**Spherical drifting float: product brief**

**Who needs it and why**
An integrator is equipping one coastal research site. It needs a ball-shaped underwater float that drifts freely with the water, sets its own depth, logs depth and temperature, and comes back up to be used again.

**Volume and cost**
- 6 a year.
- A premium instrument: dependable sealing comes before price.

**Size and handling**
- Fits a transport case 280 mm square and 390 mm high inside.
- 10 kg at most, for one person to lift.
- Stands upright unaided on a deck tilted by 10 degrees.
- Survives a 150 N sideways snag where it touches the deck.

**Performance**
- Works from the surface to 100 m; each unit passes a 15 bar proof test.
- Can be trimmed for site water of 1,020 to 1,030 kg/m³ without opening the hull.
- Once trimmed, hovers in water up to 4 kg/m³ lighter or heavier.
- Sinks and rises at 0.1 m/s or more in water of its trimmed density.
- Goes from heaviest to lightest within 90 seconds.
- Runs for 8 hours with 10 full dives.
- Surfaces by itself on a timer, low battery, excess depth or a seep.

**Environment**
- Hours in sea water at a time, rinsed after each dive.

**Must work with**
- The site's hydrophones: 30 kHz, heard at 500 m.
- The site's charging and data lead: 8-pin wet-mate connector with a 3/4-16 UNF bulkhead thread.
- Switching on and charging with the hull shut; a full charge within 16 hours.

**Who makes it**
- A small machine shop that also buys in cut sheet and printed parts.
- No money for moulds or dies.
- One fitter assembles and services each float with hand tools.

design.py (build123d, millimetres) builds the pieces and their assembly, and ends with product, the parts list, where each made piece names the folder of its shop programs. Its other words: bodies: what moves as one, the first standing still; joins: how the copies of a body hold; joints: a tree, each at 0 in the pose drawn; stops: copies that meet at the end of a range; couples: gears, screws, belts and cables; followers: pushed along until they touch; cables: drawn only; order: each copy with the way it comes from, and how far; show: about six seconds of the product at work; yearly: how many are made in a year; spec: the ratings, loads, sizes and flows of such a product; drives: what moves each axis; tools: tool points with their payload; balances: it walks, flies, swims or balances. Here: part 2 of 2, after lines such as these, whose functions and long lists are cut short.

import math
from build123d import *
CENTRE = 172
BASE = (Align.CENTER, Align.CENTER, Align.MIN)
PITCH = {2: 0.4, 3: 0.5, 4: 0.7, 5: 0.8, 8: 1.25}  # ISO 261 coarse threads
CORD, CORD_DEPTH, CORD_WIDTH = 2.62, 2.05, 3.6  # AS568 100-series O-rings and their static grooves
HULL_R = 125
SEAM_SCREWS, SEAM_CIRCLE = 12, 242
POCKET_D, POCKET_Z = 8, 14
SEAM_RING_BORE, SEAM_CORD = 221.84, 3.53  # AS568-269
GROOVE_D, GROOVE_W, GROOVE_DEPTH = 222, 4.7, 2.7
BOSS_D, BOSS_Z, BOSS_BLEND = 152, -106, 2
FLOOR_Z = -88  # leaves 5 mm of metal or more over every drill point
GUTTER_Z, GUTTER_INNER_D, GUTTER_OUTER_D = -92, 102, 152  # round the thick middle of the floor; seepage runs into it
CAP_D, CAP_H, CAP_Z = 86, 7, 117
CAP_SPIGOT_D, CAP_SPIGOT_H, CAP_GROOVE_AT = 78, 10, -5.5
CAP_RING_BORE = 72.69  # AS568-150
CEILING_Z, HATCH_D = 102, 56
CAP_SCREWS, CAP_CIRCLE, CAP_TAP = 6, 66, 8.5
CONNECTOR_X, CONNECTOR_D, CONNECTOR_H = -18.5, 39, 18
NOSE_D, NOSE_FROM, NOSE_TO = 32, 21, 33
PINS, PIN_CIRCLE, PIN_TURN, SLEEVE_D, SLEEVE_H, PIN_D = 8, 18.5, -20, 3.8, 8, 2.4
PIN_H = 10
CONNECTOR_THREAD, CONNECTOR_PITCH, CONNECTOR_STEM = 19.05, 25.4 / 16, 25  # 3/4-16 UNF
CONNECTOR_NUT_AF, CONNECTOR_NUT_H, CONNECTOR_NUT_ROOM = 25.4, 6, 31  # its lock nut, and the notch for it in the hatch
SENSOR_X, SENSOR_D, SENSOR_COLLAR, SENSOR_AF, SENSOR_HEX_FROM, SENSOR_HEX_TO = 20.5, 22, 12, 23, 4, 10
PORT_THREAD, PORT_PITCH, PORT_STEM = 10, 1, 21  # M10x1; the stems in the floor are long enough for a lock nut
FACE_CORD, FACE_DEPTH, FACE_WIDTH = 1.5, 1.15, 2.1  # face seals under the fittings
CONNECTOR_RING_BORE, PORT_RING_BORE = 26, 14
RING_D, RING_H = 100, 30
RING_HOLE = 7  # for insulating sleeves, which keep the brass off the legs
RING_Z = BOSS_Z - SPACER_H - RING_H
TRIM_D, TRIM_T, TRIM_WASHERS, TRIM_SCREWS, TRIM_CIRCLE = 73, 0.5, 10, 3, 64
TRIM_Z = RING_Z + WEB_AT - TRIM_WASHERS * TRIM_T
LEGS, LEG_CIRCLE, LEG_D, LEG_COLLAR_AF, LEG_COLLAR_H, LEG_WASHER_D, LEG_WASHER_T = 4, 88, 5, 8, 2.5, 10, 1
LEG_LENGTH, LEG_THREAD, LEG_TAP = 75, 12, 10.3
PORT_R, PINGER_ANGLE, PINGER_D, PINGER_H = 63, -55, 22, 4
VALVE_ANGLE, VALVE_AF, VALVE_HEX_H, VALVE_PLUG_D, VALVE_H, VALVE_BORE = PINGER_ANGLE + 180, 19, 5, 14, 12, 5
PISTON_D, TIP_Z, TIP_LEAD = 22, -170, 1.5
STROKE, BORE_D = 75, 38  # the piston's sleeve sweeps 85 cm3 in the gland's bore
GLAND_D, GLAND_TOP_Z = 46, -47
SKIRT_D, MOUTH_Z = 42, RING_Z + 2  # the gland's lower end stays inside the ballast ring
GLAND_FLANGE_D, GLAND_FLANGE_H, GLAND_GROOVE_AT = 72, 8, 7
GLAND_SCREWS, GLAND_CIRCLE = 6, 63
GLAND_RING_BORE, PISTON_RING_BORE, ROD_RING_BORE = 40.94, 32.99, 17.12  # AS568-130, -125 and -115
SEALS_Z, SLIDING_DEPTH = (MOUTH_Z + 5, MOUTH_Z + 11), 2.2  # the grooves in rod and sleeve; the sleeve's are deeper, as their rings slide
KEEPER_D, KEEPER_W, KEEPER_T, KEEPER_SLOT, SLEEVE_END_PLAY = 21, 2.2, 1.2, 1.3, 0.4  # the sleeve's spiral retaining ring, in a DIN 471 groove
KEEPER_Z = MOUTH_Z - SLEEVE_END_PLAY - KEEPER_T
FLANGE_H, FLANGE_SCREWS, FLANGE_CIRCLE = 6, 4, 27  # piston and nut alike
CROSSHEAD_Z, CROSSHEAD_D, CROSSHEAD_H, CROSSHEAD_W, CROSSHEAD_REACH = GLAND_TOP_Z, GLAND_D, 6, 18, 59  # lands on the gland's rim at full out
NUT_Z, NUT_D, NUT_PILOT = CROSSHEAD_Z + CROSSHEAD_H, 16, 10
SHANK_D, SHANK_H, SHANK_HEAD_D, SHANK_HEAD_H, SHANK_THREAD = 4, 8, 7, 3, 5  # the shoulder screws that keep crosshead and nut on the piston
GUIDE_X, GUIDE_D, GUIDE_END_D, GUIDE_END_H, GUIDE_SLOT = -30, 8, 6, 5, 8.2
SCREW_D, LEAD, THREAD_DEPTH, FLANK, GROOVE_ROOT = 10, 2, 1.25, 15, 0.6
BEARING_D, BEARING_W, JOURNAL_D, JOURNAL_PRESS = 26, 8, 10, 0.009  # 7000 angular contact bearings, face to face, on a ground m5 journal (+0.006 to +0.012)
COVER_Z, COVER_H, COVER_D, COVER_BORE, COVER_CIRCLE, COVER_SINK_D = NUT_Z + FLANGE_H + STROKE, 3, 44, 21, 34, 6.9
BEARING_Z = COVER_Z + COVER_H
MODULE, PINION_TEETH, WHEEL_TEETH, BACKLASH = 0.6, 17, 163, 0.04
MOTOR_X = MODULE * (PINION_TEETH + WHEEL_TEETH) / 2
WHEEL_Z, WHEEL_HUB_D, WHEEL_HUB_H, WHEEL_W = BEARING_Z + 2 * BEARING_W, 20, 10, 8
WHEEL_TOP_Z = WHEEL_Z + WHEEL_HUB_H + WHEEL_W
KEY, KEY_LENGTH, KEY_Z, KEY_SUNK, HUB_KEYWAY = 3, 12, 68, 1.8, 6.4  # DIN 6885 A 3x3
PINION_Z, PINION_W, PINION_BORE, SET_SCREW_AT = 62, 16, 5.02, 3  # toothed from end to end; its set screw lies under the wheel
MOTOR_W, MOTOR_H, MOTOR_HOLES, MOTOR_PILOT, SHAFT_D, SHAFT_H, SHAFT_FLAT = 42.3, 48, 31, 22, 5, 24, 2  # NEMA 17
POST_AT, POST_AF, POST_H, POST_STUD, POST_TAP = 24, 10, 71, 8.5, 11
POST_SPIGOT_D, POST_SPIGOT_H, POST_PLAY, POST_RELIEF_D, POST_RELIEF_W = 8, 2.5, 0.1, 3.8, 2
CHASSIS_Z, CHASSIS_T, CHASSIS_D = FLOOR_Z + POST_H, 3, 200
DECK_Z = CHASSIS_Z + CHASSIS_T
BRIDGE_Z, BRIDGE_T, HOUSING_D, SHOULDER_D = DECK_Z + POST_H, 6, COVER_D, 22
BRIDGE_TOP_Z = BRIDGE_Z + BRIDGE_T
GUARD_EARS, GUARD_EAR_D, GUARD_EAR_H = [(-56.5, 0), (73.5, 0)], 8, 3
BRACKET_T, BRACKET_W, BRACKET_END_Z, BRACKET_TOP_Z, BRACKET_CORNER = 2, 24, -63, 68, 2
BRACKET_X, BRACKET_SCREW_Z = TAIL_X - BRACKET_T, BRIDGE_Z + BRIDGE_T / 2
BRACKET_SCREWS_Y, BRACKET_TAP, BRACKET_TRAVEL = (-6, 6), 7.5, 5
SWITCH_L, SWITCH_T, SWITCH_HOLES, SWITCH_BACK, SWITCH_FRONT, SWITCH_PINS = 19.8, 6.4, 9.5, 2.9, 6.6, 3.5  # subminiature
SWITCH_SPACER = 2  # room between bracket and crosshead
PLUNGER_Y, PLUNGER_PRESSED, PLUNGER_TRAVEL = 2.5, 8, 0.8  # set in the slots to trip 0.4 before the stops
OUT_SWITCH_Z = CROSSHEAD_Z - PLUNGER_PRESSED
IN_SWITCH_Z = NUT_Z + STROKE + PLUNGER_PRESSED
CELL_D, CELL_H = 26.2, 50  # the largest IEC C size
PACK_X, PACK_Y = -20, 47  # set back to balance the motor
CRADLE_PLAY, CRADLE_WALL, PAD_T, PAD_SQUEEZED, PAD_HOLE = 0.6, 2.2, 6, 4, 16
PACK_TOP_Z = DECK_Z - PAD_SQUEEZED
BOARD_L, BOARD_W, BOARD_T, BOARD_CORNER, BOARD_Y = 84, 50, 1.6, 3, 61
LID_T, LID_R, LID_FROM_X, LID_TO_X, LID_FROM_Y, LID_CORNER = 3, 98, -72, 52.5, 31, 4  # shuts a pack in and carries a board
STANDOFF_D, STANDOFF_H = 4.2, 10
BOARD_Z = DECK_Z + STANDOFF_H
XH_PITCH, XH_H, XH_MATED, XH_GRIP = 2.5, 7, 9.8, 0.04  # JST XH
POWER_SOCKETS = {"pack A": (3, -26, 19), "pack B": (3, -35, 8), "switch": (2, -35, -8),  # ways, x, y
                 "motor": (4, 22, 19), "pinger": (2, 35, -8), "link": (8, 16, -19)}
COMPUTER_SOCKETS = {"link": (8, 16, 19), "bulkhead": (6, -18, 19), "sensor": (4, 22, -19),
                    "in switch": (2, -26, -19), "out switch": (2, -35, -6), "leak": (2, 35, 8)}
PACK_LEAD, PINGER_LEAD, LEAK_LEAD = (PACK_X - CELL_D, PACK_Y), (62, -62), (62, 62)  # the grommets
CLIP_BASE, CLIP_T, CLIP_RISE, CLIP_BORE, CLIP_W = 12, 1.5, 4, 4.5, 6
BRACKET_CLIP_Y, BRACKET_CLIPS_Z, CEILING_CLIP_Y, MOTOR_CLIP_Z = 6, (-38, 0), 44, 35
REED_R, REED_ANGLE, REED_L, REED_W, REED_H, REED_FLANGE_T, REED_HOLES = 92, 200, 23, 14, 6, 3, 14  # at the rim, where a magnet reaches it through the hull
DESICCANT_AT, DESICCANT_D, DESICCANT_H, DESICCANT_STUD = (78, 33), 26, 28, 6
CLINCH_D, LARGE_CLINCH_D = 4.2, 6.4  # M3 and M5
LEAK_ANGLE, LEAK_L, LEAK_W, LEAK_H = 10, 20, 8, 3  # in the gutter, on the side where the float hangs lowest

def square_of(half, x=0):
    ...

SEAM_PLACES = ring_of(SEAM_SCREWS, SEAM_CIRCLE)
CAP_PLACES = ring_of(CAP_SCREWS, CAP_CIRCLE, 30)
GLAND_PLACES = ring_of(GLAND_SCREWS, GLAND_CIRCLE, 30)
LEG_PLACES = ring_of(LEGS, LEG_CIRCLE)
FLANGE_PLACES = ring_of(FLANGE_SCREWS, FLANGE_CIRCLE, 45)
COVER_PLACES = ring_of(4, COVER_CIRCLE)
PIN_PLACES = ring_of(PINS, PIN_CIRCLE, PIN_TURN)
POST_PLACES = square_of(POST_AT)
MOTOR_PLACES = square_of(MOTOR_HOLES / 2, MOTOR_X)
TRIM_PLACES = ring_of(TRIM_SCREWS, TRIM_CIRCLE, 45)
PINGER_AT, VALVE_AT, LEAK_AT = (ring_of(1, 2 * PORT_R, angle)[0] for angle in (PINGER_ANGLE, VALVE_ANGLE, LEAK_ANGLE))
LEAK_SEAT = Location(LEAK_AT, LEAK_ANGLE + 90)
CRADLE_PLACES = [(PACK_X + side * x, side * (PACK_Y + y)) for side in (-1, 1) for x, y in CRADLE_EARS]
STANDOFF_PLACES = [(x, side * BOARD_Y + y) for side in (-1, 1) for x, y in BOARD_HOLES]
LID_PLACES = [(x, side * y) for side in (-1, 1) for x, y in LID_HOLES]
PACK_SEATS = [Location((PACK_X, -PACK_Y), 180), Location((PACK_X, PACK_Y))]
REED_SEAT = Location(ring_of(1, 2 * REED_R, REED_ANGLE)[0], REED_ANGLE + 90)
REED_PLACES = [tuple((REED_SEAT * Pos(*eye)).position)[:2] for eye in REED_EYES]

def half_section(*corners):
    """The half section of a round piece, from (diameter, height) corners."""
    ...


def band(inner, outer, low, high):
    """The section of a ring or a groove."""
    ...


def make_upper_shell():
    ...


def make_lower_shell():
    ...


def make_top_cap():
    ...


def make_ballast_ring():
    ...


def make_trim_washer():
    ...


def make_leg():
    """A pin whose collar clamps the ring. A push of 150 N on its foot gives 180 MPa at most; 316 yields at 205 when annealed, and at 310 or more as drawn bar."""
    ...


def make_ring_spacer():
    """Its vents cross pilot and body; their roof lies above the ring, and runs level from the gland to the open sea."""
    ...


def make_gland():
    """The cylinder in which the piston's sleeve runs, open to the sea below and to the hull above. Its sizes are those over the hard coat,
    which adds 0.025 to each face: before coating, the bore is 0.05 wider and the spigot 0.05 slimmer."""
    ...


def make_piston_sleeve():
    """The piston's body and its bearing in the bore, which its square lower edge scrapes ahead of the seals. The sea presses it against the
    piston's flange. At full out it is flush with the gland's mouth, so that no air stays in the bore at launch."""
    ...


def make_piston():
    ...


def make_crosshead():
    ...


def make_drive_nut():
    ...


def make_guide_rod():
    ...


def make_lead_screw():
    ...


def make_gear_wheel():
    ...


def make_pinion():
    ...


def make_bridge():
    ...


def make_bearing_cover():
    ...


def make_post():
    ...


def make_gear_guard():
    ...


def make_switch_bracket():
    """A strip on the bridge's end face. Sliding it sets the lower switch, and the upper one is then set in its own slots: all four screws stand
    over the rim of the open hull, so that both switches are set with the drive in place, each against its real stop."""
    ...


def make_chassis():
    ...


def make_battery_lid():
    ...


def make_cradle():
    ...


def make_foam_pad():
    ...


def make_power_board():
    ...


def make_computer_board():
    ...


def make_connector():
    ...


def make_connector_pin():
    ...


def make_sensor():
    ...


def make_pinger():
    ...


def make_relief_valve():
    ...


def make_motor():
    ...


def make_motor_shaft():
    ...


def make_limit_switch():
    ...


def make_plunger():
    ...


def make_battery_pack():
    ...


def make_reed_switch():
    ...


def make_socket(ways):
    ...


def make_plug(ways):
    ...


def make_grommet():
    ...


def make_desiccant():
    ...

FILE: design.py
def make_cable_clip():
    with BuildPart() as clip:
        Box(CLIP_BASE, CLIP_BASE, CLIP_T, align=BASE)
        with Locations(Location((0, 0, CLIP_RISE), (0, 90, 0))):
            Cylinder(CLIP_BORE / 2 + 1.2, CLIP_W)
            Cylinder(CLIP_BORE / 2, CLIP_W, mode=Mode.SUBTRACT)
    return clip.part


def make_leak_probe():
    with BuildPart() as probe:
        Box(LEAK_L, LEAK_W, LEAK_H, align=BASE)
    return probe.part


# ---------------------------------------------------------------- standard parts


def hex_socket(af, z, depth):
    with BuildSketch(Plane.XY.offset(z)) as socket:
        RegularPolygon(af / 2, 6, major_radius=False)
    extrude(socket.sketch, -depth, mode=Mode.SUBTRACT)


def shank(d, length):
    return [(0, -length), (0.76 * d, -length), (d, 0.12 * d - length)]


def make_cap_screw(d, length):  # ISO 4762
    head, key = {2: (3.8, 1.5), 3: (5.5, 2.5), 4: (7, 3), 5: (8.5, 4)}[d]
    with BuildPart() as screw:
        revolve(half_section(*shank(d, length), (d, 0), (head, 0), (head, 0.9 * d), (head - 0.18 * d, d), (0, d)), Axis.Z)
        hex_socket(key, d, 0.55 * d)
    return screw.part


def make_shoulder_screw():
    with BuildPart() as screw:
        revolve(half_section(*shank(3, SHANK_H + SHANK_THREAD), (3, -SHANK_H), (SHANK_D, -SHANK_H), (SHANK_D, 0), (SHANK_HEAD_D, 0), (SHANK_HEAD_D, SHANK_HEAD_H), (0, SHANK_HEAD_H)), Axis.Z)
        hex_socket(2, SHANK_HEAD_H, 2)
    return screw.part


def make_button_screw(length):  # ISO 7380 M3
    with BuildPart() as screw:
        revolve(half_section(*shank(3, length), (3, 0), (5.7, 0), (5.7, 0.25), (5.2, 0.7), (4, 1.3), (2.6, 1.65), (0, 1.65)), Axis.Z)
        hex_socket(2, 1.65, 1)
    return screw.part


def make_countersunk_screw(length):  # ISO 10642 M3
    with BuildPart() as screw:
        revolve(half_section(*shank(3, length), (3, -1.86), (6.72, 0), (0, 0)), Axis.Z)
        hex_socket(2, 0, 1.3)
    return screw.part


def make_set_screw():  # ISO 4026 M3x4
    with BuildPart() as screw:
        revolve(half_section(*shank(3, 4), (3, 0), (0, 0)), Axis.Z)
        hex_socket(1.5, 0, 1.6)
    return screw.part


def make_nut(d, af, height, collar=0):
    with BuildPart() as nut:
        with BuildSketch():
            RegularPolygon(af / 2, 6, major_radius=False)
        extrude(amount=height)
        revolve(half_section((0, 0), (af, 0), (1.16 * af, d / 10), (1.16 * af, height - d / 10), (af, height), (0, height)), Axis.Z, mode=Mode.INTERSECT)
        if collar:
            revolve(half_section((0, height), (0.94 * af, height), (0.8 * af, height + collar), (0, height + collar)), Axis.Z)
        Hole(d / 2)
    return nut.part


def make_sleeve(bore, outside, low, high):
    """A washer, bearing ring, insert or stand-off."""
    with BuildPart() as sleeve:
        revolve(band(bore, outside, low, high), Axis.Z)
    return sleeve.part


def make_collared(bore, shank_d, shank_h, collar_d, collar_h):
    """A clinch nut, or an insulating sleeve with its washer."""
    with BuildPart() as part:
        revolve(half_section((bore, -shank_h), (shank_d, -shank_h), (shank_d, 0), (collar_d, 0), (collar_d, collar_h), (bore, collar_h)), Axis.Z)
    return part.part


def make_o_ring(bore, cord):
    with BuildPart() as ring:
        Torus((bore + cord) / 2, cord / 2)
    return ring.part


def make_stretched_ring(seat_d, depth=CORD_DEPTH):
    """An O-ring as it lies on a spigot, between the groove's root and the seat."""
    return make_o_ring(seat_d - depth - CORD, CORD)


def make_key():  # DIN 6885 A
    with BuildPart() as key:
        with BuildSketch(Plane.YZ):
            SlotOverall(KEY_LENGTH, KEY, rotation=90)
        extrude(amount=KEY)
    return key.part


# ---------------------------------------------------------------- the float

UP, DOWN, EAST, WEST, NORTH, SOUTH = (0, 0, 1), (0, 0, -1), (1, 0, 0), (-1, 0, 0), (0, 1, 0), (0, -1, 0)
FLIP = (180, 0, 0)
CAP_TOP_Z = CAP_Z + CAP_H
SOCKET_Z = BOARD_Z + BOARD_T
SWITCH_X = BRACKET_X + BRACKET_T + SWITCH_SPACER
PINION_TURN = 0 if PINION_TEETH % 2 else 180 / PINION_TEETH  # a gap of the pinion faces a tooth of the wheel
SOCKETS = [(ways, x, side * BOARD_Y + y) for side, board in ((-1, POWER_SOCKETS), (1, COMPUTER_SOCKETS)) for ways, x, y in board.values()]


def point(x, y, z):
    return [x, y, CENTRE + z]


def at(z, place=(0, 0), turn=(0, 0, 0)):
    return Location(point(*place, z), turn)


def sockets_of(ways):
    return [(x, y) for n, x, y in SOCKETS if n == ways]


if __name__ == "__main__":
    post, cradle, pad, pack = make_post(), make_cradle(), make_foam_pad(), make_battery_pack()
    limit_switch, plunger, trim_washer, grommet, pin, leg = make_limit_switch(), make_plunger(), make_trim_washer(), make_grommet(), make_connector_pin(), make_leg()
    m2x12, m3x8, m3x10, m3x6 = (make_cap_screw(*size) for size in ((2, 12), (3, 8), (3, 10), (3, 6)))
    m4x12, m4x16, m4x20, m5x12 = (make_cap_screw(*size) for size in ((4, 12), (4, 16), (4, 20), (5, 12)))
    button, sunk, lid, clip = make_button_screw(8), make_countersunk_screw(10), make_battery_lid(), make_cable_clip()
    clinch_nut, large_clinch_nut = make_collared(3, CLINCH_D, 0.9, 6.3, 1.5), make_collared(5, LARGE_CLINCH_D, 0.9, 8.7, 2)
    m2_nut, port_nut, shoulder_screw = make_nut(2, 4, 1.6), make_nut(PORT_THREAD, 16, 5), make_shoulder_screw()
    insulator, collar_washer = make_collared(5.2, RING_HOLE - 0.1, RING_H - 1, LEG_WASHER_D, LEG_WASHER_T), make_sleeve(5.3, LEG_WASHER_D, 0, LEG_WASHER_T)
    spacer, insert, standoff = make_sleeve(2.2, 4, 0, SWITCH_SPACER), make_sleeve(3, 4, -5, 0), make_sleeve(3, STANDOFF_D, 0, STANDOFF_H)
    inner_ring, outer_ring = make_sleeve(JOURNAL_D, 15.1, 0, BEARING_W), make_sleeve(15.7, BEARING_D, 0, BEARING_W)
    rod_seal, piston_seal, port_seal = make_stretched_ring(PISTON_D), make_stretched_ring(BORE_D, SLIDING_DEPTH), make_o_ring(PORT_RING_BORE, FACE_CORD)
    socket, plug = {n: make_socket(n) for n in (2, 3, 4, 6, 8)}, {n: make_plug(n) for n in (2, 3, 4, 6, 8)}
    motor_axis = (MOTOR_X, 0), (0, 0, PINION_TURN)
    switch_holes = [(z, side * SWITCH_HOLES / 2) for z in (OUT_SWITCH_Z, IN_SWITCH_Z) for side in (-1, 1)]

    assembly = Compound(children=[
        at(0) * make_lower_shell(),  # Lower shell-1
        at(0) * make_upper_shell(),  # Upper shell-1
        at(SEAM_CORD / 2 - GROOVE_DEPTH - 0.4) * make_o_ring(SEAM_RING_BORE, SEAM_CORD),  # Seam O-ring-1
        *[at(POCKET_Z, p) * m4x20 for p in SEAM_PLACES],  # Seam screw
        at(CAP_Z) * make_top_cap(),  # Top cap-1
        at(CAP_Z + CAP_GROOVE_AT) * make_stretched_ring(CAP_SPIGOT_D),  # Cap O-ring-1
        *[at(CEILING_Z, p, FLIP) * m4x12 for p in CAP_PLACES],  # Cap screw
        at(CAP_TOP_Z, (CONNECTOR_X, 0)) * make_connector(),  # Bulkhead connector-1
        *[at(CAP_TOP_Z + NOSE_TO, (CONNECTOR_X + x, y)) * pin for x, y in PIN_PLACES],  # Connector pin
        at(CAP_TOP_Z + FACE_DEPTH / 2, (CONNECTOR_X, 0)) * make_o_ring(CONNECTOR_RING_BORE, FACE_CORD),  # Connector O-ring-1
        at(CAP_Z - CAP_SPIGOT_H, (CONNECTOR_X, 0), FLIP) * make_nut(CONNECTOR_THREAD, CONNECTOR_NUT_AF, CONNECTOR_NUT_H),  # Connector nut-1
        at(CAP_TOP_Z, (SENSOR_X, 0)) * make_sensor(),  # Depth sensor-1
        at(CAP_TOP_Z + FACE_DEPTH / 2, (SENSOR_X, 0)) * port_seal,  # Port O-ring-1
        at(BOSS_Z, PINGER_AT, (180, 0, -PINGER_ANGLE)) * make_pinger(),  # Pinger-1
        at(BOSS_Z, VALVE_AT, (180, 0, 30 - VALVE_ANGLE)) * make_relief_valve(),  # Relief valve-1
        *[at(BOSS_Z - FACE_DEPTH / 2, p) * port_seal for p in (PINGER_AT, VALVE_AT)],  # Port O-ring
        *[at(GUTTER_Z, p) * port_nut for p in (PINGER_AT, VALVE_AT)],  # Port nut
        at(RING_Z + RING_H) * make_ring_spacer(),  # Ring spacer-1
        at(RING_Z) * make_ballast_ring(),  # Ballast ring-1
        *[at(-CENTRE, p) * leg for p in LEG_PLACES],  # Leg
        *[at(RING_Z, p, FLIP) * insulator for p in LEG_PLACES],  # Leg washer
        *[at(RING_Z - LEG_WASHER_T, p, FLIP) * collar_washer for p in LEG_PLACES],  # Collar washer
        *[at(TRIM_Z + k * TRIM_T) * trim_washer for k in reversed(range(TRIM_WASHERS))],  # Trim washer
        *[at(TRIM_Z, p, FLIP) * m4x16 for p in TRIM_PLACES],  # Trim screw
        at(BOSS_Z) * make_gland(),  # Gland-1
        at(BOSS_Z + GLAND_GROOVE_AT) * make_stretched_ring(GLAND_D),  # Gland O-ring-1
        *[at(BOSS_Z - GLAND_FLANGE_H, p, FLIP) * m4x16 for p in GLAND_PLACES],  # Gland screw
        at(TIP_Z) * make_piston(),  # Piston-1
        *[at(z) * rod_seal for z in SEALS_Z],  # Rod seal
        at(MOUTH_Z) * make_piston_sleeve(),  # Piston sleeve-1
        *[at(z) * piston_seal for z in SEALS_Z],  # Piston seal
        at(KEEPER_Z) * make_sleeve(KEEPER_D, KEEPER_D + 2 * KEEPER_W, 0, KEEPER_T),  # Retaining ring-1
        at(CROSSHEAD_Z) * make_crosshead(),  # Crosshead-1
        at(NUT_Z) * make_drive_nut(),  # Drive nut-1
        *[at(CROSSHEAD_Z + SHANK_H, p) * shoulder_screw for p in FLANGE_PLACES],  # Flange screw
        at(FLOOR_Z, (GUIDE_X, 0)) * make_guide_rod(),  # Guide rod-1
        *[at(z, p) * post for z in (FLOOR_Z, DECK_Z) for p in POST_PLACES],  # Post
        at(BRIDGE_Z) * make_bridge(),  # Bridge-1
        *[at(BRIDGE_TOP_Z, p) * m5x12 for p in POST_PLACES],  # Bridge screw
        *[at(BEARING_Z + k * BEARING_W) * inner_ring for k in (0, 1)],  # Bearing inner ring
        *[at(BEARING_Z + k * BEARING_W) * outer_ring for k in (0, 1)],  # Bearing outer ring
        at(COVER_Z) * make_bearing_cover(),  # Bearing cover-1
        *[at(COVER_Z + 0.09, p, FLIP) * sunk for p in COVER_PLACES],  # Cover screw
        at(BEARING_Z) * make_lead_screw(),  # Lead screw-1
        at(KEY_Z, (JOURNAL_D / 2 - KEY_SUNK, 0)) * make_key(),  # Key-1
        at(WHEEL_Z) * make_gear_wheel(),  # Gear wheel-1
        at(WHEEL_TOP_Z) * make_sleeve(8.4, 16, 0, 1.6),  # Wheel washer-1
        at(WHEEL_TOP_Z + 1.6) * make_nut(8, 13, 6.8, 2.4),  # Wheel nut-1
        at(BRIDGE_Z, (MOTOR_X, 0)) * make_motor(),  # Stepper motor-1
        at(BRIDGE_Z, *motor_axis) * make_motor_shaft(),  # Motor shaft-1
        *[at(BRIDGE_TOP_Z, p) * m3x10 for p in MOTOR_PLACES],  # Motor screw
        at(PINION_Z, *motor_axis) * make_pinion(),  # Pinion-1
        at(PINION_Z, *motor_axis) * Location((SHAFT_FLAT + 4, 0, SET_SCREW_AT), (0, 90, 0)) * make_set_screw(),  # Set screw-1
        at(BRIDGE_TOP_Z) * make_gear_guard(),  # Gear guard-1
        *[at(BRIDGE_TOP_Z + GUARD_EAR_H, p) * m3x8 for p in GUARD_EARS],  # Guard screw
        at(0, (BRACKET_X, 0), (90, 90, 0)) * make_switch_bracket(),  # Switch bracket-1
        *[at(BRACKET_SCREW_Z, (BRACKET_X, y), (0, -90, 0)) * m3x8 for y in BRACKET_SCREWS_Y],  # Bracket screw
        at(OUT_SWITCH_Z, (SWITCH_X, 0)) * limit_switch,  # Limit switch-1
        at(IN_SWITCH_Z, (SWITCH_X, 0), FLIP) * limit_switch,  # Limit switch-2
        at(OUT_SWITCH_Z + PLUNGER_PRESSED, (SWITCH_X + SWITCH_T / 2, PLUNGER_Y)) * plunger,  # Switch plunger-1
        at(IN_SWITCH_Z - PLUNGER_PRESSED - PLUNGER_TRAVEL, (SWITCH_X + SWITCH_T / 2, -PLUNGER_Y), FLIP) * plunger,  # Switch plunger-2
        *[at(z, (SWITCH_X, y), (0, -90, 0)) * spacer for z, y in switch_holes],  # Switch spacer
        *[at(z, (BRACKET_X, y), (0, -90, 0)) * m2x12 for z, y in switch_holes],  # Switch screw
        *[at(z, (SWITCH_X + SWITCH_T, y), (0, 90, 0)) * m2_nut for z, y in switch_holes],  # Switch nut
        at(CHASSIS_Z) * make_chassis(),  # Chassis-1
        *[at(CHASSIS_Z) * seat * cradle for seat in PACK_SEATS],  # Cradle
        *[at(PACK_TOP_Z - CELL_H) * seat * pack for seat in PACK_SEATS],  # Battery pack
        at(DECK_Z, (PACK_X, -PACK_Y), FLIP) * pad,  # Foam pad-1
        at(DECK_Z - PAD_T, (PACK_X, PACK_Y)) * pad,  # Foam pad-2
        at(DECK_Z + LID_T, turn=FLIP) * lid,  # Battery lid-1
        at(DECK_Z) * lid,  # Battery lid-2
        *[at(DECK_Z + LID_T, p) * m3x8 for p in LID_PLACES],  # Lid screw
        *[at(CHASSIS_Z, p) * insert for p in CRADLE_PLACES],  # Insert
        *[at(DECK_Z, p) * button for p in CRADLE_PLACES],  # Cradle screw
        *[at(DECK_Z, p) * standoff for p in STANDOFF_PLACES],  # Standoff
        at(BOARD_Z, (0, -BOARD_Y)) * make_power_board(),  # Power board-1
        at(BOARD_Z, (0, BOARD_Y)) * make_computer_board(),  # Computer board-1
        *[at(SOCKET_Z, p) * m3x6 for p in STANDOFF_PLACES],  # Board screw
        *[at(SOCKET_Z, p) * socket[2] for p in sockets_of(2)],  # Socket 2P
        *[at(SOCKET_Z, p) * socket[3] for p in sockets_of(3)],  # Socket 3P
        *[at(SOCKET_Z, p) * socket[4] for p in sockets_of(4)],  # Socket 4P
        *[at(SOCKET_Z, p) * socket[6] for p in sockets_of(6)],  # Socket 6P
        *[at(SOCKET_Z, p) * socket[8] for p in sockets_of(8)],  # Socket 8P
        *[at(SOCKET_Z, p) * plug[2] for p in sockets_of(2)],  # Plug 2P
        *[at(SOCKET_Z, p) * plug[3] for p in sockets_of(3)],  # Plug 3P
        *[at(SOCKET_Z, p) * plug[4] for p in sockets_of(4)],  # Plug 4P
        *[at(SOCKET_Z, p) * plug[6] for p in sockets_of(6)],  # Plug 6P
        *[at(SOCKET_Z, p) * plug[8] for p in sockets_of(8)],  # Plug 8P
        *[at(CHASSIS_Z, p) * grommet for p in (PINGER_LEAD, LEAK_LEAD)],  # Grommet
        *[at(DECK_Z, (PACK_LEAD[0], side * PACK_LEAD[1])) * grommet for side in (-1, 1)],  # Lid grommet
        *[at(z, (BRACKET_X, BRACKET_CLIP_Y), (0, -90, 0)) * clip for z in BRACKET_CLIPS_Z],  # Bracket clip
        *[at(CEILING_Z, (x, CEILING_CLIP_Y), (180, 0, 90)) * clip for x in (CONNECTOR_X, SENSOR_X)],  # Ceiling clip
        at(MOTOR_CLIP_Z, (MOTOR_X + MOTOR_W / 2, 0), (0, 90, 90)) * clip,  # Motor clip-1
        at(DECK_Z) * REED_SEAT * make_reed_switch(),  # Reed switch-1
        *[at(DECK_Z + REED_FLANGE_T, p) * m3x8 for p in REED_PLACES],  # Reed screw

        *[at(CHASSIS_Z, p, FLIP) * clinch_nut for p in LID_PLACES + REED_PLACES],  # Chassis nut
        at(CHASSIS_Z, DESICCANT_AT, FLIP) * large_clinch_nut,  # Large chassis nut-1
        at(DECK_Z, DESICCANT_AT) * make_desiccant(),  # Desiccant-1
        at(GUTTER_Z) * LEAK_SEAT * make_leak_probe(),  # Leak probe-1
    ])


def copies(name, count, first=1):
    return [f"{name}-{k}" for k in range(first, first + count)]


def made(name, material, finish, **more):
    return {name: {"folder": name.lower().replace(" ", "_"), "material": material, "finish": finish, **more}}


def thread(male, d, pitch, start, end, x=0, y=0):
    return {"male": male, "d": d, "pitch": pitch, "from": [x, y, start], "to": [x, y, end]}


def seal(bore, cord):
    return {"bought": f"ORING {bore}x{cord}", "material": "rubber NBR", "finish": "black rubber"}


def stainless(standard):
    return {"bought": standard, "material": "stainless steel 316", "finish": "stainless steel"}


def put(names, way=UP, travel=30, **more):
    return {"put": [names] if isinstance(names, str) else names, "from": list(way), "travel": travel, **more}


def seated(names):
    """Rings are stretched, folded or wound into their grooves."""
    return {"put": [names] if isinstance(names, str) else names, "in_place": "opened"}


def slid_in(names, side, rise):
    """Carried in under the gear guard from the front (-1) or the back (1), and lowered."""
    return {"put": [names] if isinstance(names, str) else names, "path": [[0, 0, rise], [0, side * HULL_R, 0]]}


def cable(d, finish, *through):
    return {"d": d, "finish": finish, "through": [["hull", point(*p), list(way)] for p, way in through]}


def two_wires(name, *through):
    """A pack's red and black wire, side by side, each to an outer contact of its plug."""
    return [cable(1.8, finish, *[((x + apart, y, z if way in (UP, DOWN) else z + apart), way) for (x, y, z), way in through],
                  *[((x + 2 * apart, y, z), way) for (x, y, z), way in plug_end(-1, name)])
            for finish, apart in (("red rubber", -XH_PITCH / 2), ("black rubber", XH_PITCH / 2))]


def plug_end(side, name):
    """The last two points of a lead: straight down into its plug on the power board (-1) or the computer board (1)."""
    _, x, y = (POWER_SOCKETS if side < 0 else COMPUTER_SOCKETS)[name]
    return [((x, side * BOARD_Y + y - 0.5, SOCKET_Z + XH_MATED + rise), DOWN) for rise in (4, 0)]


def plug_start(side, name):
    return [(p, UP) for p, _ in plug_end(side, name)[::-1]]


def through_grommet(x, y):
    return [((x, y, z), UP) for z in (PACK_TOP_Z, SOCKET_Z + XH_MATED + 4)]


def out_of_cap(x, stem, reach, low):
    """From a fitting's stem, round under the hatch and through its clip on the ceiling."""
    return [((x, 0, CAP_TOP_Z - stem), DOWN), ((x, reach, low), NORTH), ((x, CEILING_CLIP_Y, CEILING_Z - CLIP_RISE), NORTH)]


ALUMINIUM = "aluminium 6061-T6"
STEPPER = "stepper motor NEMA 17 x 48 mm, 1.8 deg, 2 A, 0.59 N m"
BEARING = {"bought": "angular contact ball bearing 7000 A, 10 x 26 x 8, of a matched pair, face to face", "material": "bearing steel 100Cr6", "finish": "steel"}
CLIP = {"bought": "self-adhesive cable clip for 2 to 4.5 mm", "material": "PA6", "finish": "white plastic"}
GROMMET = {"bought": "slit grommet 7 x 10 x 3", "material": "rubber EPDM", "finish": "black rubber"}
BULKHEAD = "wet-mate bulkhead connector, 8 pins, 3/4-16 UNF, 300 bar"
MICROSWITCH = "subminiature limit switch SS-01, pin plunger, 30 V 0.1 A"
WAYS = sorted({ways for ways, _, _ in SOCKETS})
BOARD_OF = {f"{ways}P-{k + 1}": "Power board-1" if y < 0 else "Computer board-1" for ways in WAYS for k, (_, y) in enumerate(sockets_of(ways))}
BOARDS = {-1: "Power board-1", 1: "Computer board-1"}
REED_END = REED_SEAT * Pos(REED_L / 2, -REED_W / 4, DECK_Z + REED_H / 2)
LEAK_END = LEAK_SEAT * Pos(LEAK_L / 2, 0, GUTTER_Z + LEAK_H / 2)
RADIAL = (math.cos(math.radians(PINION_TURN)), math.sin(math.radians(PINION_TURN)), 0)

product = {
    "name": "Spherical drifting float",
    "yearly": 6,
    "pieces": {
        # the hull is bare: it is in the sea for hours, and is rinsed after each dive
        **made("Upper shell", ALUMINIUM, "polished aluminium"),
        **made("Lower shell", ALUMINIUM, "aluminium"),
        **made("Top cap", ALUMINIUM, "polished aluminium"),
        **made("Ballast ring", "brass C360", "#3b3320 brass"),  # bare; the sea darkens it
        **made("Leg", "stainless steel 316", "blackened steel", threads=[thread(True, LEG_D, PITCH[LEG_D], LEG_LENGTH, LEG_LENGTH - LEG_THREAD)]),
        **made("Ring spacer", "acetal (POM)", "black plastic"),
        **made("Gland", ALUMINIUM, "black anodised aluminium"),  # hard-anodised, 0.05 thick, and the bore polished afterwards
        **made("Piston sleeve", "acetal (POM)", "black plastic"),
        **made("Piston", "stainless steel 316", "stainless steel"),
        **made("Crosshead", "acetal (POM)", "white plastic"),
        **made("Drive nut", "phosphor bronze", "bronze"),
        **made("Guide rod", "stainless steel 303", "stainless steel"),
        **made("Lead screw", "stainless steel 303", "stainless steel"),
        **made("Gear wheel", ALUMINIUM, "aluminium"),
        **made("Pinion", "stainless steel 303", "stainless steel"),
        **made("Bridge", ALUMINIUM, "aluminium"),
        **made("Bearing cover", ALUMINIUM, "aluminium"),
        **made("Post", ALUMINIUM, "aluminium", threads=[thread(True, 5, PITCH[5], -POST_STUD, -POST_RELIEF_W), thread(False, 5, PITCH[5], POST_H + POST_SPIGOT_H, POST_H + POST_SPIGOT_H - POST_TAP)]),
        **made("Gear guard", "PA12", "grey plastic"),
        **made("Switch bracket", "aluminium 5052-H32", "aluminium"),
        **made("Chassis", "aluminium 5052-H32", "aluminium"),
        **made("Battery lid", "aluminium 5052-H32", "aluminium"),
        **made("Cradle", "PA12", "white plastic"),
        **made("Foam pad", "foam", "black foam"),
        **made("Trim washer", "brass C260", "brass"),
        **made("Power board", "FR4", "green plastic"),
        **made("Computer board", "FR4", "green plastic"),
        # a blanking plug goes on the pins for a dive, and the charging and data lead between dives
        "Bulkhead connector": {"bought": BULKHEAD, "finish": "black rubber", "grams": 85, "threads": [thread(True, CONNECTOR_THREAD, CONNECTOR_PITCH, 0, -CONNECTOR_STEM)]},
        "Connector nut": {**stainless("bulkhead lock nut 3/4-16 UNF, 25.4 across flats"), "threads": [thread(False, CONNECTOR_THREAD, CONNECTOR_PITCH, 0, CONNECTOR_NUT_H)]},
        "Connector pin": {"bought": BULKHEAD, "finish": "gold", "grams": 0.4},
        "Depth sensor": {"bought": "pressure and temperature sensor, 30 bar, I2C, 3.3 V, M10x1 bulkhead", "finish": "black plastic", "grams": 22, "threads": [thread(True, PORT_THREAD, PORT_PITCH, 0, -CAP_H - CAP_SPIGOT_H)]},
        "Pinger": {"bought": "potted piezo transducer, 30 kHz, 24 V peak to peak, 1 W, 72 ohm at resonance, M10x1 bulkhead", "finish": "black plastic", "grams": 14, "threads": [thread(True, PORT_THREAD, PORT_PITCH, 0, -PORT_STEM)]},
        # its plug comes out by hand: for charging, before the hull is opened, and for the hose that purges the hull and tests its seals under vacuum before each dive
        "Relief valve": {"bought": "underwater pressure relief valve with vent plug and vacuum port, opens at 0.3 bar inside, 95 bar outside, M10x1 bulkhead", "material": ALUMINIUM, "finish": "black anodised aluminium", "grams": 11,
                         "threads": [thread(True, PORT_THREAD, PORT_PITCH, 0, -PORT_STEM)]},
        "Port nut": stainless("ISO4035 M10x1"),
        "Stepper motor": {"bought": STEPPER, "finish": "blackened steel", "grams": 380, "threads": [thread(False, 3, PITCH[3], 0, -5, x, y) for x, y in square_of(MOTOR_HOLES / 2)]},
        "Motor shaft": {"bought": STEPPER, "finish": "steel", "grams": 10},
        "Limit switch": {"bought": MICROSWITCH, "finish": "black plastic", "grams": 1.5},
        "Switch plunger": {"bought": MICROSWITCH, "finish": "red plastic", "grams": 0.1},
        "Battery pack": {"bought": "NiMH battery pack, 5 C cells, 6 V 5 Ah, with pull strap, thermal cut-out and leads", "finish": "#1f9aa0 plastic", "grams": 430},
        "Reed switch": {"bought": "latching magnetic reed sensor in a flange housing, with lead, 0.5 A", "finish": "black plastic", "grams": 3},
        "Desiccant": {"bought": "silica gel canister 10 g with M5 stud", "finish": "orange plastic", "grams": 18, "threads": [thread(True, 5, PITCH[5], 0, -DESICCANT_STUD)]},
        "Leak probe": {"bought": "self-adhesive leak probe with wick and lead, 3.3 V", "finish": "blue plastic", "grams": 2},
        **{f"Socket {n}P": {"bought": f"JST XH header B{n}B-XH-A, 3 A", "finish": "white plastic", "grams": 0.1 * n} for n in WAYS},
        **{f"Plug {n}P": {"bought": f"JST XH plug XHP-{n}, keyed, 3 A", "finish": "white plastic", "grams": 0.1 * n} for n in WAYS},
        "Grommet": GROMMET,
        "Lid grommet": GROMMET,
        "Bracket clip": CLIP,
        "Ceiling clip": CLIP,
        "Motor clip": CLIP,
        "Retaining ring": stainless("external spiral retaining ring for a 22 mm shaft"),
        "Seam O-ring": seal(SEAM_RING_BORE, SEAM_CORD),
        "Cap O-ring": seal(CAP_RING_BORE, CORD),
        "Gland O-ring": seal(GLAND_RING_BORE, CORD),
        "Rod seal": seal(ROD_RING_BORE, CORD),
        "Piston seal": seal(PISTON_RING_BORE, CORD),
        "Connector O-ring": seal(CONNECTOR_RING_BORE, FACE_CORD),
        "Port O-ring": seal(PORT_RING_BORE, FACE_CORD),
        "Bearing inner ring": BEARING,
        "Bearing outer ring": BEARING,
        "Key": {"bought": "parallel key DIN 6885 A 3x3x12", "material": "steel C45", "finish": "steel"},
        # a leg at 2 N m presses its laminate washer with 50 MPa, a fifth of what that bears, and the spacer's pad with 6 MPa
        "Leg washer": {"bought": "insulating sleeve and washer M5, 10 x 1 with a 6.9 x 29 sleeve", "material": "phenolic laminate", "finish": "black plastic"},
        "Collar washer": stainless("ISO7089 M5"),
        # the lock nuts and every screw of the drive take medium thread-locker; legs and gland screws go in with a locking sealant that keeps the sea out of
        # their blind threads, and the seam screws with PTFE isolating paste; none is listed as a join
        "Seam screw": stainless("ISO4762 M4x20"),
        "Cap screw": stainless("ISO4762 M4x12"),
        "Gland screw": stainless("ISO4762 M4x16"),
        "Flange screw": {**stainless("socket shoulder screw 4 x 8, thread M3 x 5"), "threads": [thread(True, 3, PITCH[3], -SHANK_H, -SHANK_H - SHANK_THREAD)]},
        "Bridge screw": stainless("ISO4762 M5x12"),
        "Cover screw": stainless("ISO10642 M3x10"),
        "Motor screw": stainless("ISO4762 M3x10"),
        "Set screw": stainless("ISO4026 M3x4"),
        "Guard screw": stainless("ISO4762 M3x8"),
        "Bracket screw": stainless("ISO4762 M3x8"),
        "Chassis nut": {"bought": "CLINCH M3"},
        "Large chassis nut": {"bought": "CLINCH M5"},
        "Lid screw": stainless("ISO4762 M3x8"),
        "Switch spacer": {"bought": "nylon spacer M2, 4 x 2", "material": "PA6", "finish": "white plastic"},
        "Reed screw": stainless("ISO4762 M3x8"),
        "Switch screw": stainless("ISO4762 M2x12"),
        "Switch nut": stainless("ISO4032 M2"),
        "Cradle screw": stainless("ISO7380 M3x8"),
        "Board screw": stainless("ISO4762 M3x6"),
        "Trim screw": stainless("ISO4762 M4x16"),
        "Wheel washer": stainless("ISO7089 M8"),
        "Wheel nut": stainless("ISO7040 M8"),
        "Insert": {"bought": "INSERT M3x5"},
        "Standoff": {"bought": "STANDOFF M3x10"},
    },
    "bodies": {
        "hull": ["Lower shell-1"],
        "piston": ["Piston-1", "Piston sleeve-1", *copies("Rod seal", 2), *copies("Piston seal", 2), "Retaining ring-1", "Crosshead-1", "Drive nut-1", *copies("Flange screw", FLANGE_SCREWS)],
        "screw": ["Lead screw-1", "Key-1", "Gear wheel-1", "Wheel washer-1", "Wheel nut-1", *copies("Bearing inner ring", 2)],
        "rotor": ["Motor shaft-1", "Pinion-1", "Set screw-1"],
        "out plunger": ["Switch plunger-1"],
        "in plunger": ["Switch plunger-2"],
    },
    "joins": [
        *[[c, "Lead screw-1", "press"] for c in copies("Bearing inner ring", 2)],
        *[[c, "Chassis-1", "press"] for c in (*copies("Chassis nut", 8), "Large chassis nut-1")],
        *[[c, f"Battery lid-{k // 4 + 1}", "press"] for k, c in enumerate(copies("Standoff", 8))],
        *[[c, f"Cradle-{k // 3 + 1}", "press"] for k, c in enumerate(copies("Insert", 6))],  # knurled and melted in
        *[[f"Socket {c}", board, "solder"] for c, board in BOARD_OF.items()],
        *[[f"Plug {c}", f"Socket {c}", "press"] for c in BOARD_OF],  # a friction lock that a hand undoes
        ["Gland O-ring-1", "Gland-1", "press"],  # stretched into its groove
        *[[c, "Piston-1", "press"] for c in copies("Rod seal", 2)],  # stretched into their grooves
        *[[c, "Piston sleeve-1", "press"] for c in copies("Piston seal", 2)],  # stretched into their grooves
        ["Cap O-ring-1", "Top cap-1", "press"],  # stretched into its groove
        *[[c, "Switch bracket-1", "glue"] for c in copies("Bracket clip", 2)],
        *[[c, "Upper shell-1", "glue"] for c in copies("Ceiling clip", 2)],
        ["Motor clip-1", "Stepper motor-1", "glue"],
        ["Leak probe-1", "Lower shell-1", "glue"],
    ],
    "joints": [
        {"name": "piston", "type": "slide", "on": "hull", "moves": "piston", "at": point(0, 0, GLAND_TOP_Z), "axis": UP, "range": [0, STROKE]},
        {"name": "screw", "type": "hinge", "on": "hull", "moves": "screw", "at": point(0, 0, BEARING_Z + BEARING_W), "axis": UP},
        {"name": "rotor", "type": "hinge", "on": "hull", "moves": "rotor", "at": point(MOTOR_X, 0, BRIDGE_Z), "axis": UP},
        {"name": "out switch", "type": "slide", "on": "hull", "moves": "out plunger", "at": point(SWITCH_X + SWITCH_T / 2, PLUNGER_Y, OUT_SWITCH_Z + SWITCH_FRONT), "axis": UP, "range": [0, PLUNGER_TRAVEL]},
        {"name": "in switch", "type": "slide", "on": "hull", "moves": "in plunger", "at": point(SWITCH_X + SWITCH_T / 2, -PLUNGER_Y, IN_SWITCH_Z - SWITCH_FRONT), "axis": UP, "range": [0, PLUNGER_TRAVEL]},
    ],
    "stops": [
        {"joint": "piston", "at": 0, "between": ["Crosshead-1", "Gland-1"]},
        {"joint": "piston", "at": STROKE, "between": ["Drive nut-1", "Bearing cover-1"]},
    ],
    "couples": [
        {"follows": "screw", "drive": "piston", "ratio": -360 / LEAD, "between": ["Lead screw-1", "Drive nut-1"]},
        {"follows": "rotor", "drive": "screw", "ratio": -WHEEL_TEETH / PINION_TEETH, "between": ["Pinion-1", "Gear wheel-1"]},
    ],
    "followers": [
        {"joint": "out switch", "between": ["Switch plunger-1", "Crosshead-1"], "toward": 1},
        {"joint": "in switch", "between": ["Switch plunger-2", "Crosshead-1"], "toward": -1},
    ],
    # Screw, nut, bearings and gears are packed with lithium grease NLGI 2 with MoS2 (friction 0.12; 0.15 is the most that gives the rating), anew each season;
    # the O-rings and the gland's bore take silicone grease.
    # At 1.4 A the stepper gives 0.2 N m running and 0.29 at pull-out; the screw locks itself
    "drives": [{"joint": "piston", "by": ["Stepper motor-1", "Motor shaft-1"], "rated": 1740, "peak": 2500, "speed": 1, "brake": False}],
    "tools": [{"on": "Piston-1", "at": point(0, 0, TIP_Z), "payload_kg": 116}],
    "balances": True,  # it swims; ashore it stands on its legs without power, up to a tilt of 12 degrees
    # Rails: 12 V from packs A and B in series (5 Ah) through a 3 A fuse and the main MOSFET, 1.3 A at most; 3.3 V from the computer board's regulator, 60 mA, behind a 0.2 A fuse;
    #   charge, a constant 0.5 A at up to 17 V, from the bulkhead connector through the computer board's charge switch and the link, and through a diode to the fuse.
    #   The switch is open unless the controller holds it shut, until the packs' voltage stops rising and for 14 hours at most; their thermal cut-outs back it up.
    # Stepper: DRV8825 on the power board, 1.4 A a phase, by the motor lead (4 x 0.34 mm2).
    # Pinger: bridge driver on the power board, which gives it 23 V peak to peak and 0.93 W with full packs (14 V), and 0.66 W at 12 V, by the pinger lead.
    # Limit switches (closed at rest), leak probe, depth sensor (I2C) and bulkhead (RS-232, reset, wake): inputs of the computer board, each by its own lead.
    # Reed switch: holds the main MOSFET's gate; one pole of a magnet at the hull latches the float on, the other cuts computer and drive.
    # The fittings' leads are passed through their ports before their contacts are pushed into the plugs.
    # No brake, encoder, fan or stop button: the controller's program, which is no part of this design, counts steps, stops at the
    #   limit switches, and drives the piston out on timer, low battery, excess depth or a wet probe. That lifts 44 g: it answers a seep, not a flood, and there is no drop weight.
    "cables": [
        *two_wires("pack A", *through_grommet(PACK_LEAD[0], -PACK_LEAD[1]), ((-51, -58, 28), (-0.1, -1, 0.7)), ((-36, -73, 34), EAST), ((-21, -56, 29), (-0.1, 1, -0.6))),
        *two_wires("pack B", *through_grommet(*PACK_LEAD), ((-62, 36, 28), (-1, -0.8, 0.2)), ((-78, 0, 30), SOUTH), ((-55, -38, 35), (1, -0.9, -0.3))),
        cable(2, "white rubber", (tuple(REED_END.position), tuple(REED_END.x_axis.direction)), ((-79, -57, 0), (0.5, -0.6, 0.8)), ((-52, -70, 23), (1, -0.1, 0.1)), *plug_end(-1, "switch")),
        cable(3, "black rubber", ((MOTOR_X, -MOTOR_W / 2 - 6, BRIDGE_Z - MOTOR_H + 4), SOUTH), ((53, -45, 19), (-0.3, -1, 0.6)), ((36, -55, 28), (-1, 0.3, 0)), *plug_end(-1, "motor")),
        cable(2.5, "black rubber", ((*PINGER_AT, BOSS_Z + PORT_STEM), UP), ((49, -57, -52), (0.5, -0.2, 1)), *through_grommet(*PINGER_LEAD), ((48.5, -66, 25), (-1, -0.3, 0)), *plug_end(-1, "pinger")),
        cable(4.5, "grey rubber", *plug_start(-1, "link"), ((38, -77, 35), (1, 0.25, 0)), ((73, -44, 35), (0.4, 1, 0)), ((MOTOR_X + MOTOR_W / 2 + CLIP_RISE, 0, MOTOR_CLIP_Z), NORTH),
              ((69, 44, 35), (-0.4, 1, 0)), ((38, 77, 35), (-1, 0.25, 0)), *plug_end(1, "link")),
        cable(2, "blue rubber", (tuple(LEAK_END.position), tuple(LEAK_END.x_axis.direction)), ((57, 41, -80), (0, 1, 1)), ((60, 57, -48), (0.1, 0.3, 1)), *through_grommet(*LEAK_LEAD), ((48.5, 65, 25), (-1, 0.3, 0)), *plug_end(1, "leak")),
        # the lower switch's lead runs up the bracket and through the well, so that it lifts out with the drive
        cable(2, "yellow rubber", ((SWITCH_X + SWITCH_T / 2, 8, OUT_SWITCH_Z - SWITCH_BACK - SWITCH_PINS), DOWN), ((BRACKET_X - 1, 7, -70), WEST), ((BRACKET_X - 9, 6, -61), UP),
              *[((BRACKET_X - CLIP_RISE, BRACKET_CLIP_Y, z), UP) for z in BRACKET_CLIPS_Z], ((-58, 24, 21), (0.8, 1, 0.3)), ((-38, 41, 26), (0.5, 1, -0.1)), *plug_end(1, "out switch")),
        cable(2, "yellow rubber", ((SWITCH_X + SWITCH_T / 2, 8.3, IN_SWITCH_Z + SWITCH_BACK + SWITCH_PINS - 1), NORTH), ((-44, 28, 44), (0.9, 1, -0.6)), ((-29, 39, 28), (0.4, 0.3, -1)), *plug_end(1, "in switch")),
        # the cap's two leads hang in service loops, so that the upper shell can be lifted 90 mm and unplugged
        cable(3.5, "black rubber", *out_of_cap(CONNECTOR_X, CONNECTOR_STEM, 12, 87), ((-30, 68, 86), (-0.8, 0.6, -0.8)), ((-60, 68, 62), (-1, -0.3, -0.8)), ((-80, 48, 47), (0, -1, -0.3)), ((-63, 31, 45), EAST),
              ((-45, 48, 45), (0.3, 1, 0)), ((-28, 75, 39), (0.7, 0.6, -0.6)), *plug_end(1, "bulkhead")),
        cable(3, "black rubber", *out_of_cap(SENSOR_X, CAP_H + CAP_SPIGOT_H, 17, 91), ((31, 68, 86), (0.8, 0.6, -0.8)), ((60, 70, 62), (1, -0.3, -0.8)), ((74, 52, 50), (0, -1, -0.4)), ((54, 37, 44), (-1, 0, -0.2)),
              ((32, 40, 36), (-0.8, 0.2, -0.9)), *plug_end(1, "sensor")),
    ],
    "order": [
        {"put": ["Lower shell-1"]},
        {"group": "gland", "steps": [{"put": ["Gland-1"]}, seated("Gland O-ring-1")]},
        put("@gland", DOWN, 65), put(copies("Gland screw", GLAND_SCREWS), DOWN, 50),
        put(copies("Port O-ring", 2, 2), DOWN), put(["Pinger-1", "Relief valve-1"], DOWN), put(copies("Port nut", 2), UP, 110),
        put("Leak probe-1", UP, 110), put(copies("Post", 4), UP, 120),
        *[{"group": f"cradle {k}", "steps": [{"put": [f"Cradle-{k}"]}, put(copies("Insert", 3, 3 * k - 2))]} for k in (1, 2)],
        {"group": "chassis", "steps": [
            {"put": ["Chassis-1"]}, put([*copies("Chassis nut", 8), "Large chassis nut-1"], DOWN), seated(copies("Grommet", 2)),
            put("Reed switch-1"), put(copies("Reed screw", 2)),
            put("@cradle 1", DOWN), put("@cradle 2", DOWN), put(copies("Cradle screw", 6))]},
        put("@chassis", UP, 90), put(copies("Post", 4, 5), UP, 40), put("Guide rod-1", UP, 170),
        {"group": "motor", "steps": [{"put": ["Stepper motor-1", "Motor shaft-1"]}, put("Pinion-1"), put("Set screw-1", RADIAL), put("Motor clip-1", EAST)]},
        {"group": "spindle", "steps": [{"put": ["Lead screw-1"]}, *[put([f"Bearing inner ring-{k}", f"Bearing outer ring-{k}"], UP, 55) for k in (1, 2)], put("Key-1", EAST)]},
        {"group": "switches", "steps": [
            {"put": ["Switch bracket-1"]}, put(copies("Bracket clip", 2), WEST), put(copies("Switch spacer", 4), EAST),
            *[put([f"Limit switch-{k}", f"Switch plunger-{k}"], EAST) for k in (1, 2)],
            put(copies("Switch screw", 4), WEST), put(copies("Switch nut", 4), EAST)]},
        {"group": "piston", "steps": [
            {"put": ["Piston-1"]}, seated(copies("Rod seal", 2)), put("Piston sleeve-1", DOWN, 120), seated("Retaining ring-1"), seated(copies("Piston seal", 2)),
            put("Crosshead-1"), put("Drive nut-1"), put(copies("Flange screw", FLANGE_SCREWS))]},
        {"group": "drive", "steps": [
            {"put": ["Bridge-1"]}, put("@spindle", DOWN, 55), put("Bearing cover-1", DOWN, 110), put(copies("Cover screw", 4), DOWN),
            put("@motor", DOWN, 35), put(copies("Motor screw", 4)),
            put("@piston", DOWN, 30, lead=LEAD, at=point(0, 0, NUT_Z)), put("@switches", WEST), put(copies("Bracket screw", 2), WEST)]},
        put("@drive", UP, 240), put(copies("Bridge screw", 4)),
        put("Gear wheel-1", UP, 35), put("Wheel washer-1"), put("Wheel nut-1"), put("Gear guard-1", UP, 35), put(copies("Guard screw", 2)),
        # packs, boards and desiccant go in last, and come out with the drive in place
        *[step for k, (side, board) in enumerate(BOARDS.items(), 1) for step in (
            slid_in(f"Battery pack-{k}", side, 75), slid_in(f"Foam pad-{k}", side, 35),
            {"group": f"board {k}", "steps": [{"put": [board]}, put([f"Socket {c}" for c, b in BOARD_OF.items() if b == board])]},
            {"group": f"lid {k}", "steps": [{"put": [f"Battery lid-{k}"]}, put(copies("Standoff", 4, 4 * k - 3), DOWN), seated(f"Lid grommet-{k}"),
                                            put(f"@board {k}"), put(copies("Board screw", 4, 4 * k - 3))]},
            slid_in(f"@lid {k}", side, 30), put(copies("Lid screw", 3, 3 * k - 2), UP, 120),
            slid_in([f"Plug {c}" for c, b in BOARD_OF.items() if b == board], side, 15))],  # the cap's two are plugged in as the upper shell comes down
        slid_in("Desiccant-1", 1, 32),
        {"group": "cap", "steps": [
            {"put": ["Top cap-1"]}, seated("Cap O-ring-1"), put(["Connector O-ring-1", "Port O-ring-1"]),
            put(["Bulkhead connector-1", *copies("Connector pin", PINS)]), put("Connector nut-1", DOWN), put("Depth sensor-1")]},
        {"group": "top", "steps": [{"put": ["Upper shell-1"]}, put("@cap"), put(copies("Cap screw", CAP_SCREWS), DOWN), put(copies("Ceiling clip", 2), DOWN, 110)]},
        put("Seam O-ring-1", UP, 100), put("@top", UP, 100), put(copies("Seam screw", SEAM_SCREWS), UP, 55),
        put("Ring spacer-1", DOWN, 75), put("Ballast ring-1", DOWN, 70), put(copies("Leg washer", LEGS), DOWN, 35), put(copies("Collar washer", LEGS), DOWN), put(copies("Leg", LEGS), DOWN, 80),
        *[put(c, DOWN, 45) for c in copies("Trim washer", TRIM_WASHERS)], put(copies("Trim screw", TRIM_SCREWS), DOWN, 55),
    ],
    "show": [{"move": {"piston": STROKE}, "seconds": 2.2}, {"move": {"piston": 35}, "seconds": 1.3}, {"move": {"piston": 40}, "seconds": 0.8}, {"move": {"piston": 0}, "seconds": 1.7}],
    "spec": {
        "size": [2 * HULL_R, 2 * HULL_R, CENTRE + CAP_TOP_Z + NOSE_TO + SLEEVE_H + PIN_H],
        "grams": 8520,
        "volts": 12, "ip": 68,
        "loads": [{"on": "Piston-1", "newtons": 1700, "way": UP, "at": point(0, 0, TIP_Z)},  # the 15 bar proof test
                  {"on": "Leg-1", "newtons": 150, "way": WEST, "at": point(*LEG_PLACES[0], -CENTRE)}],  # a foot that catches on the deck
        "work": [{"drive": "piston", "by": "motor", "out": "piston", "travel": STROKE, "newtons": 1700, "rated": 1740}],
        "mates": [["Bridge-1", "NEMA 17"]],
    },
}
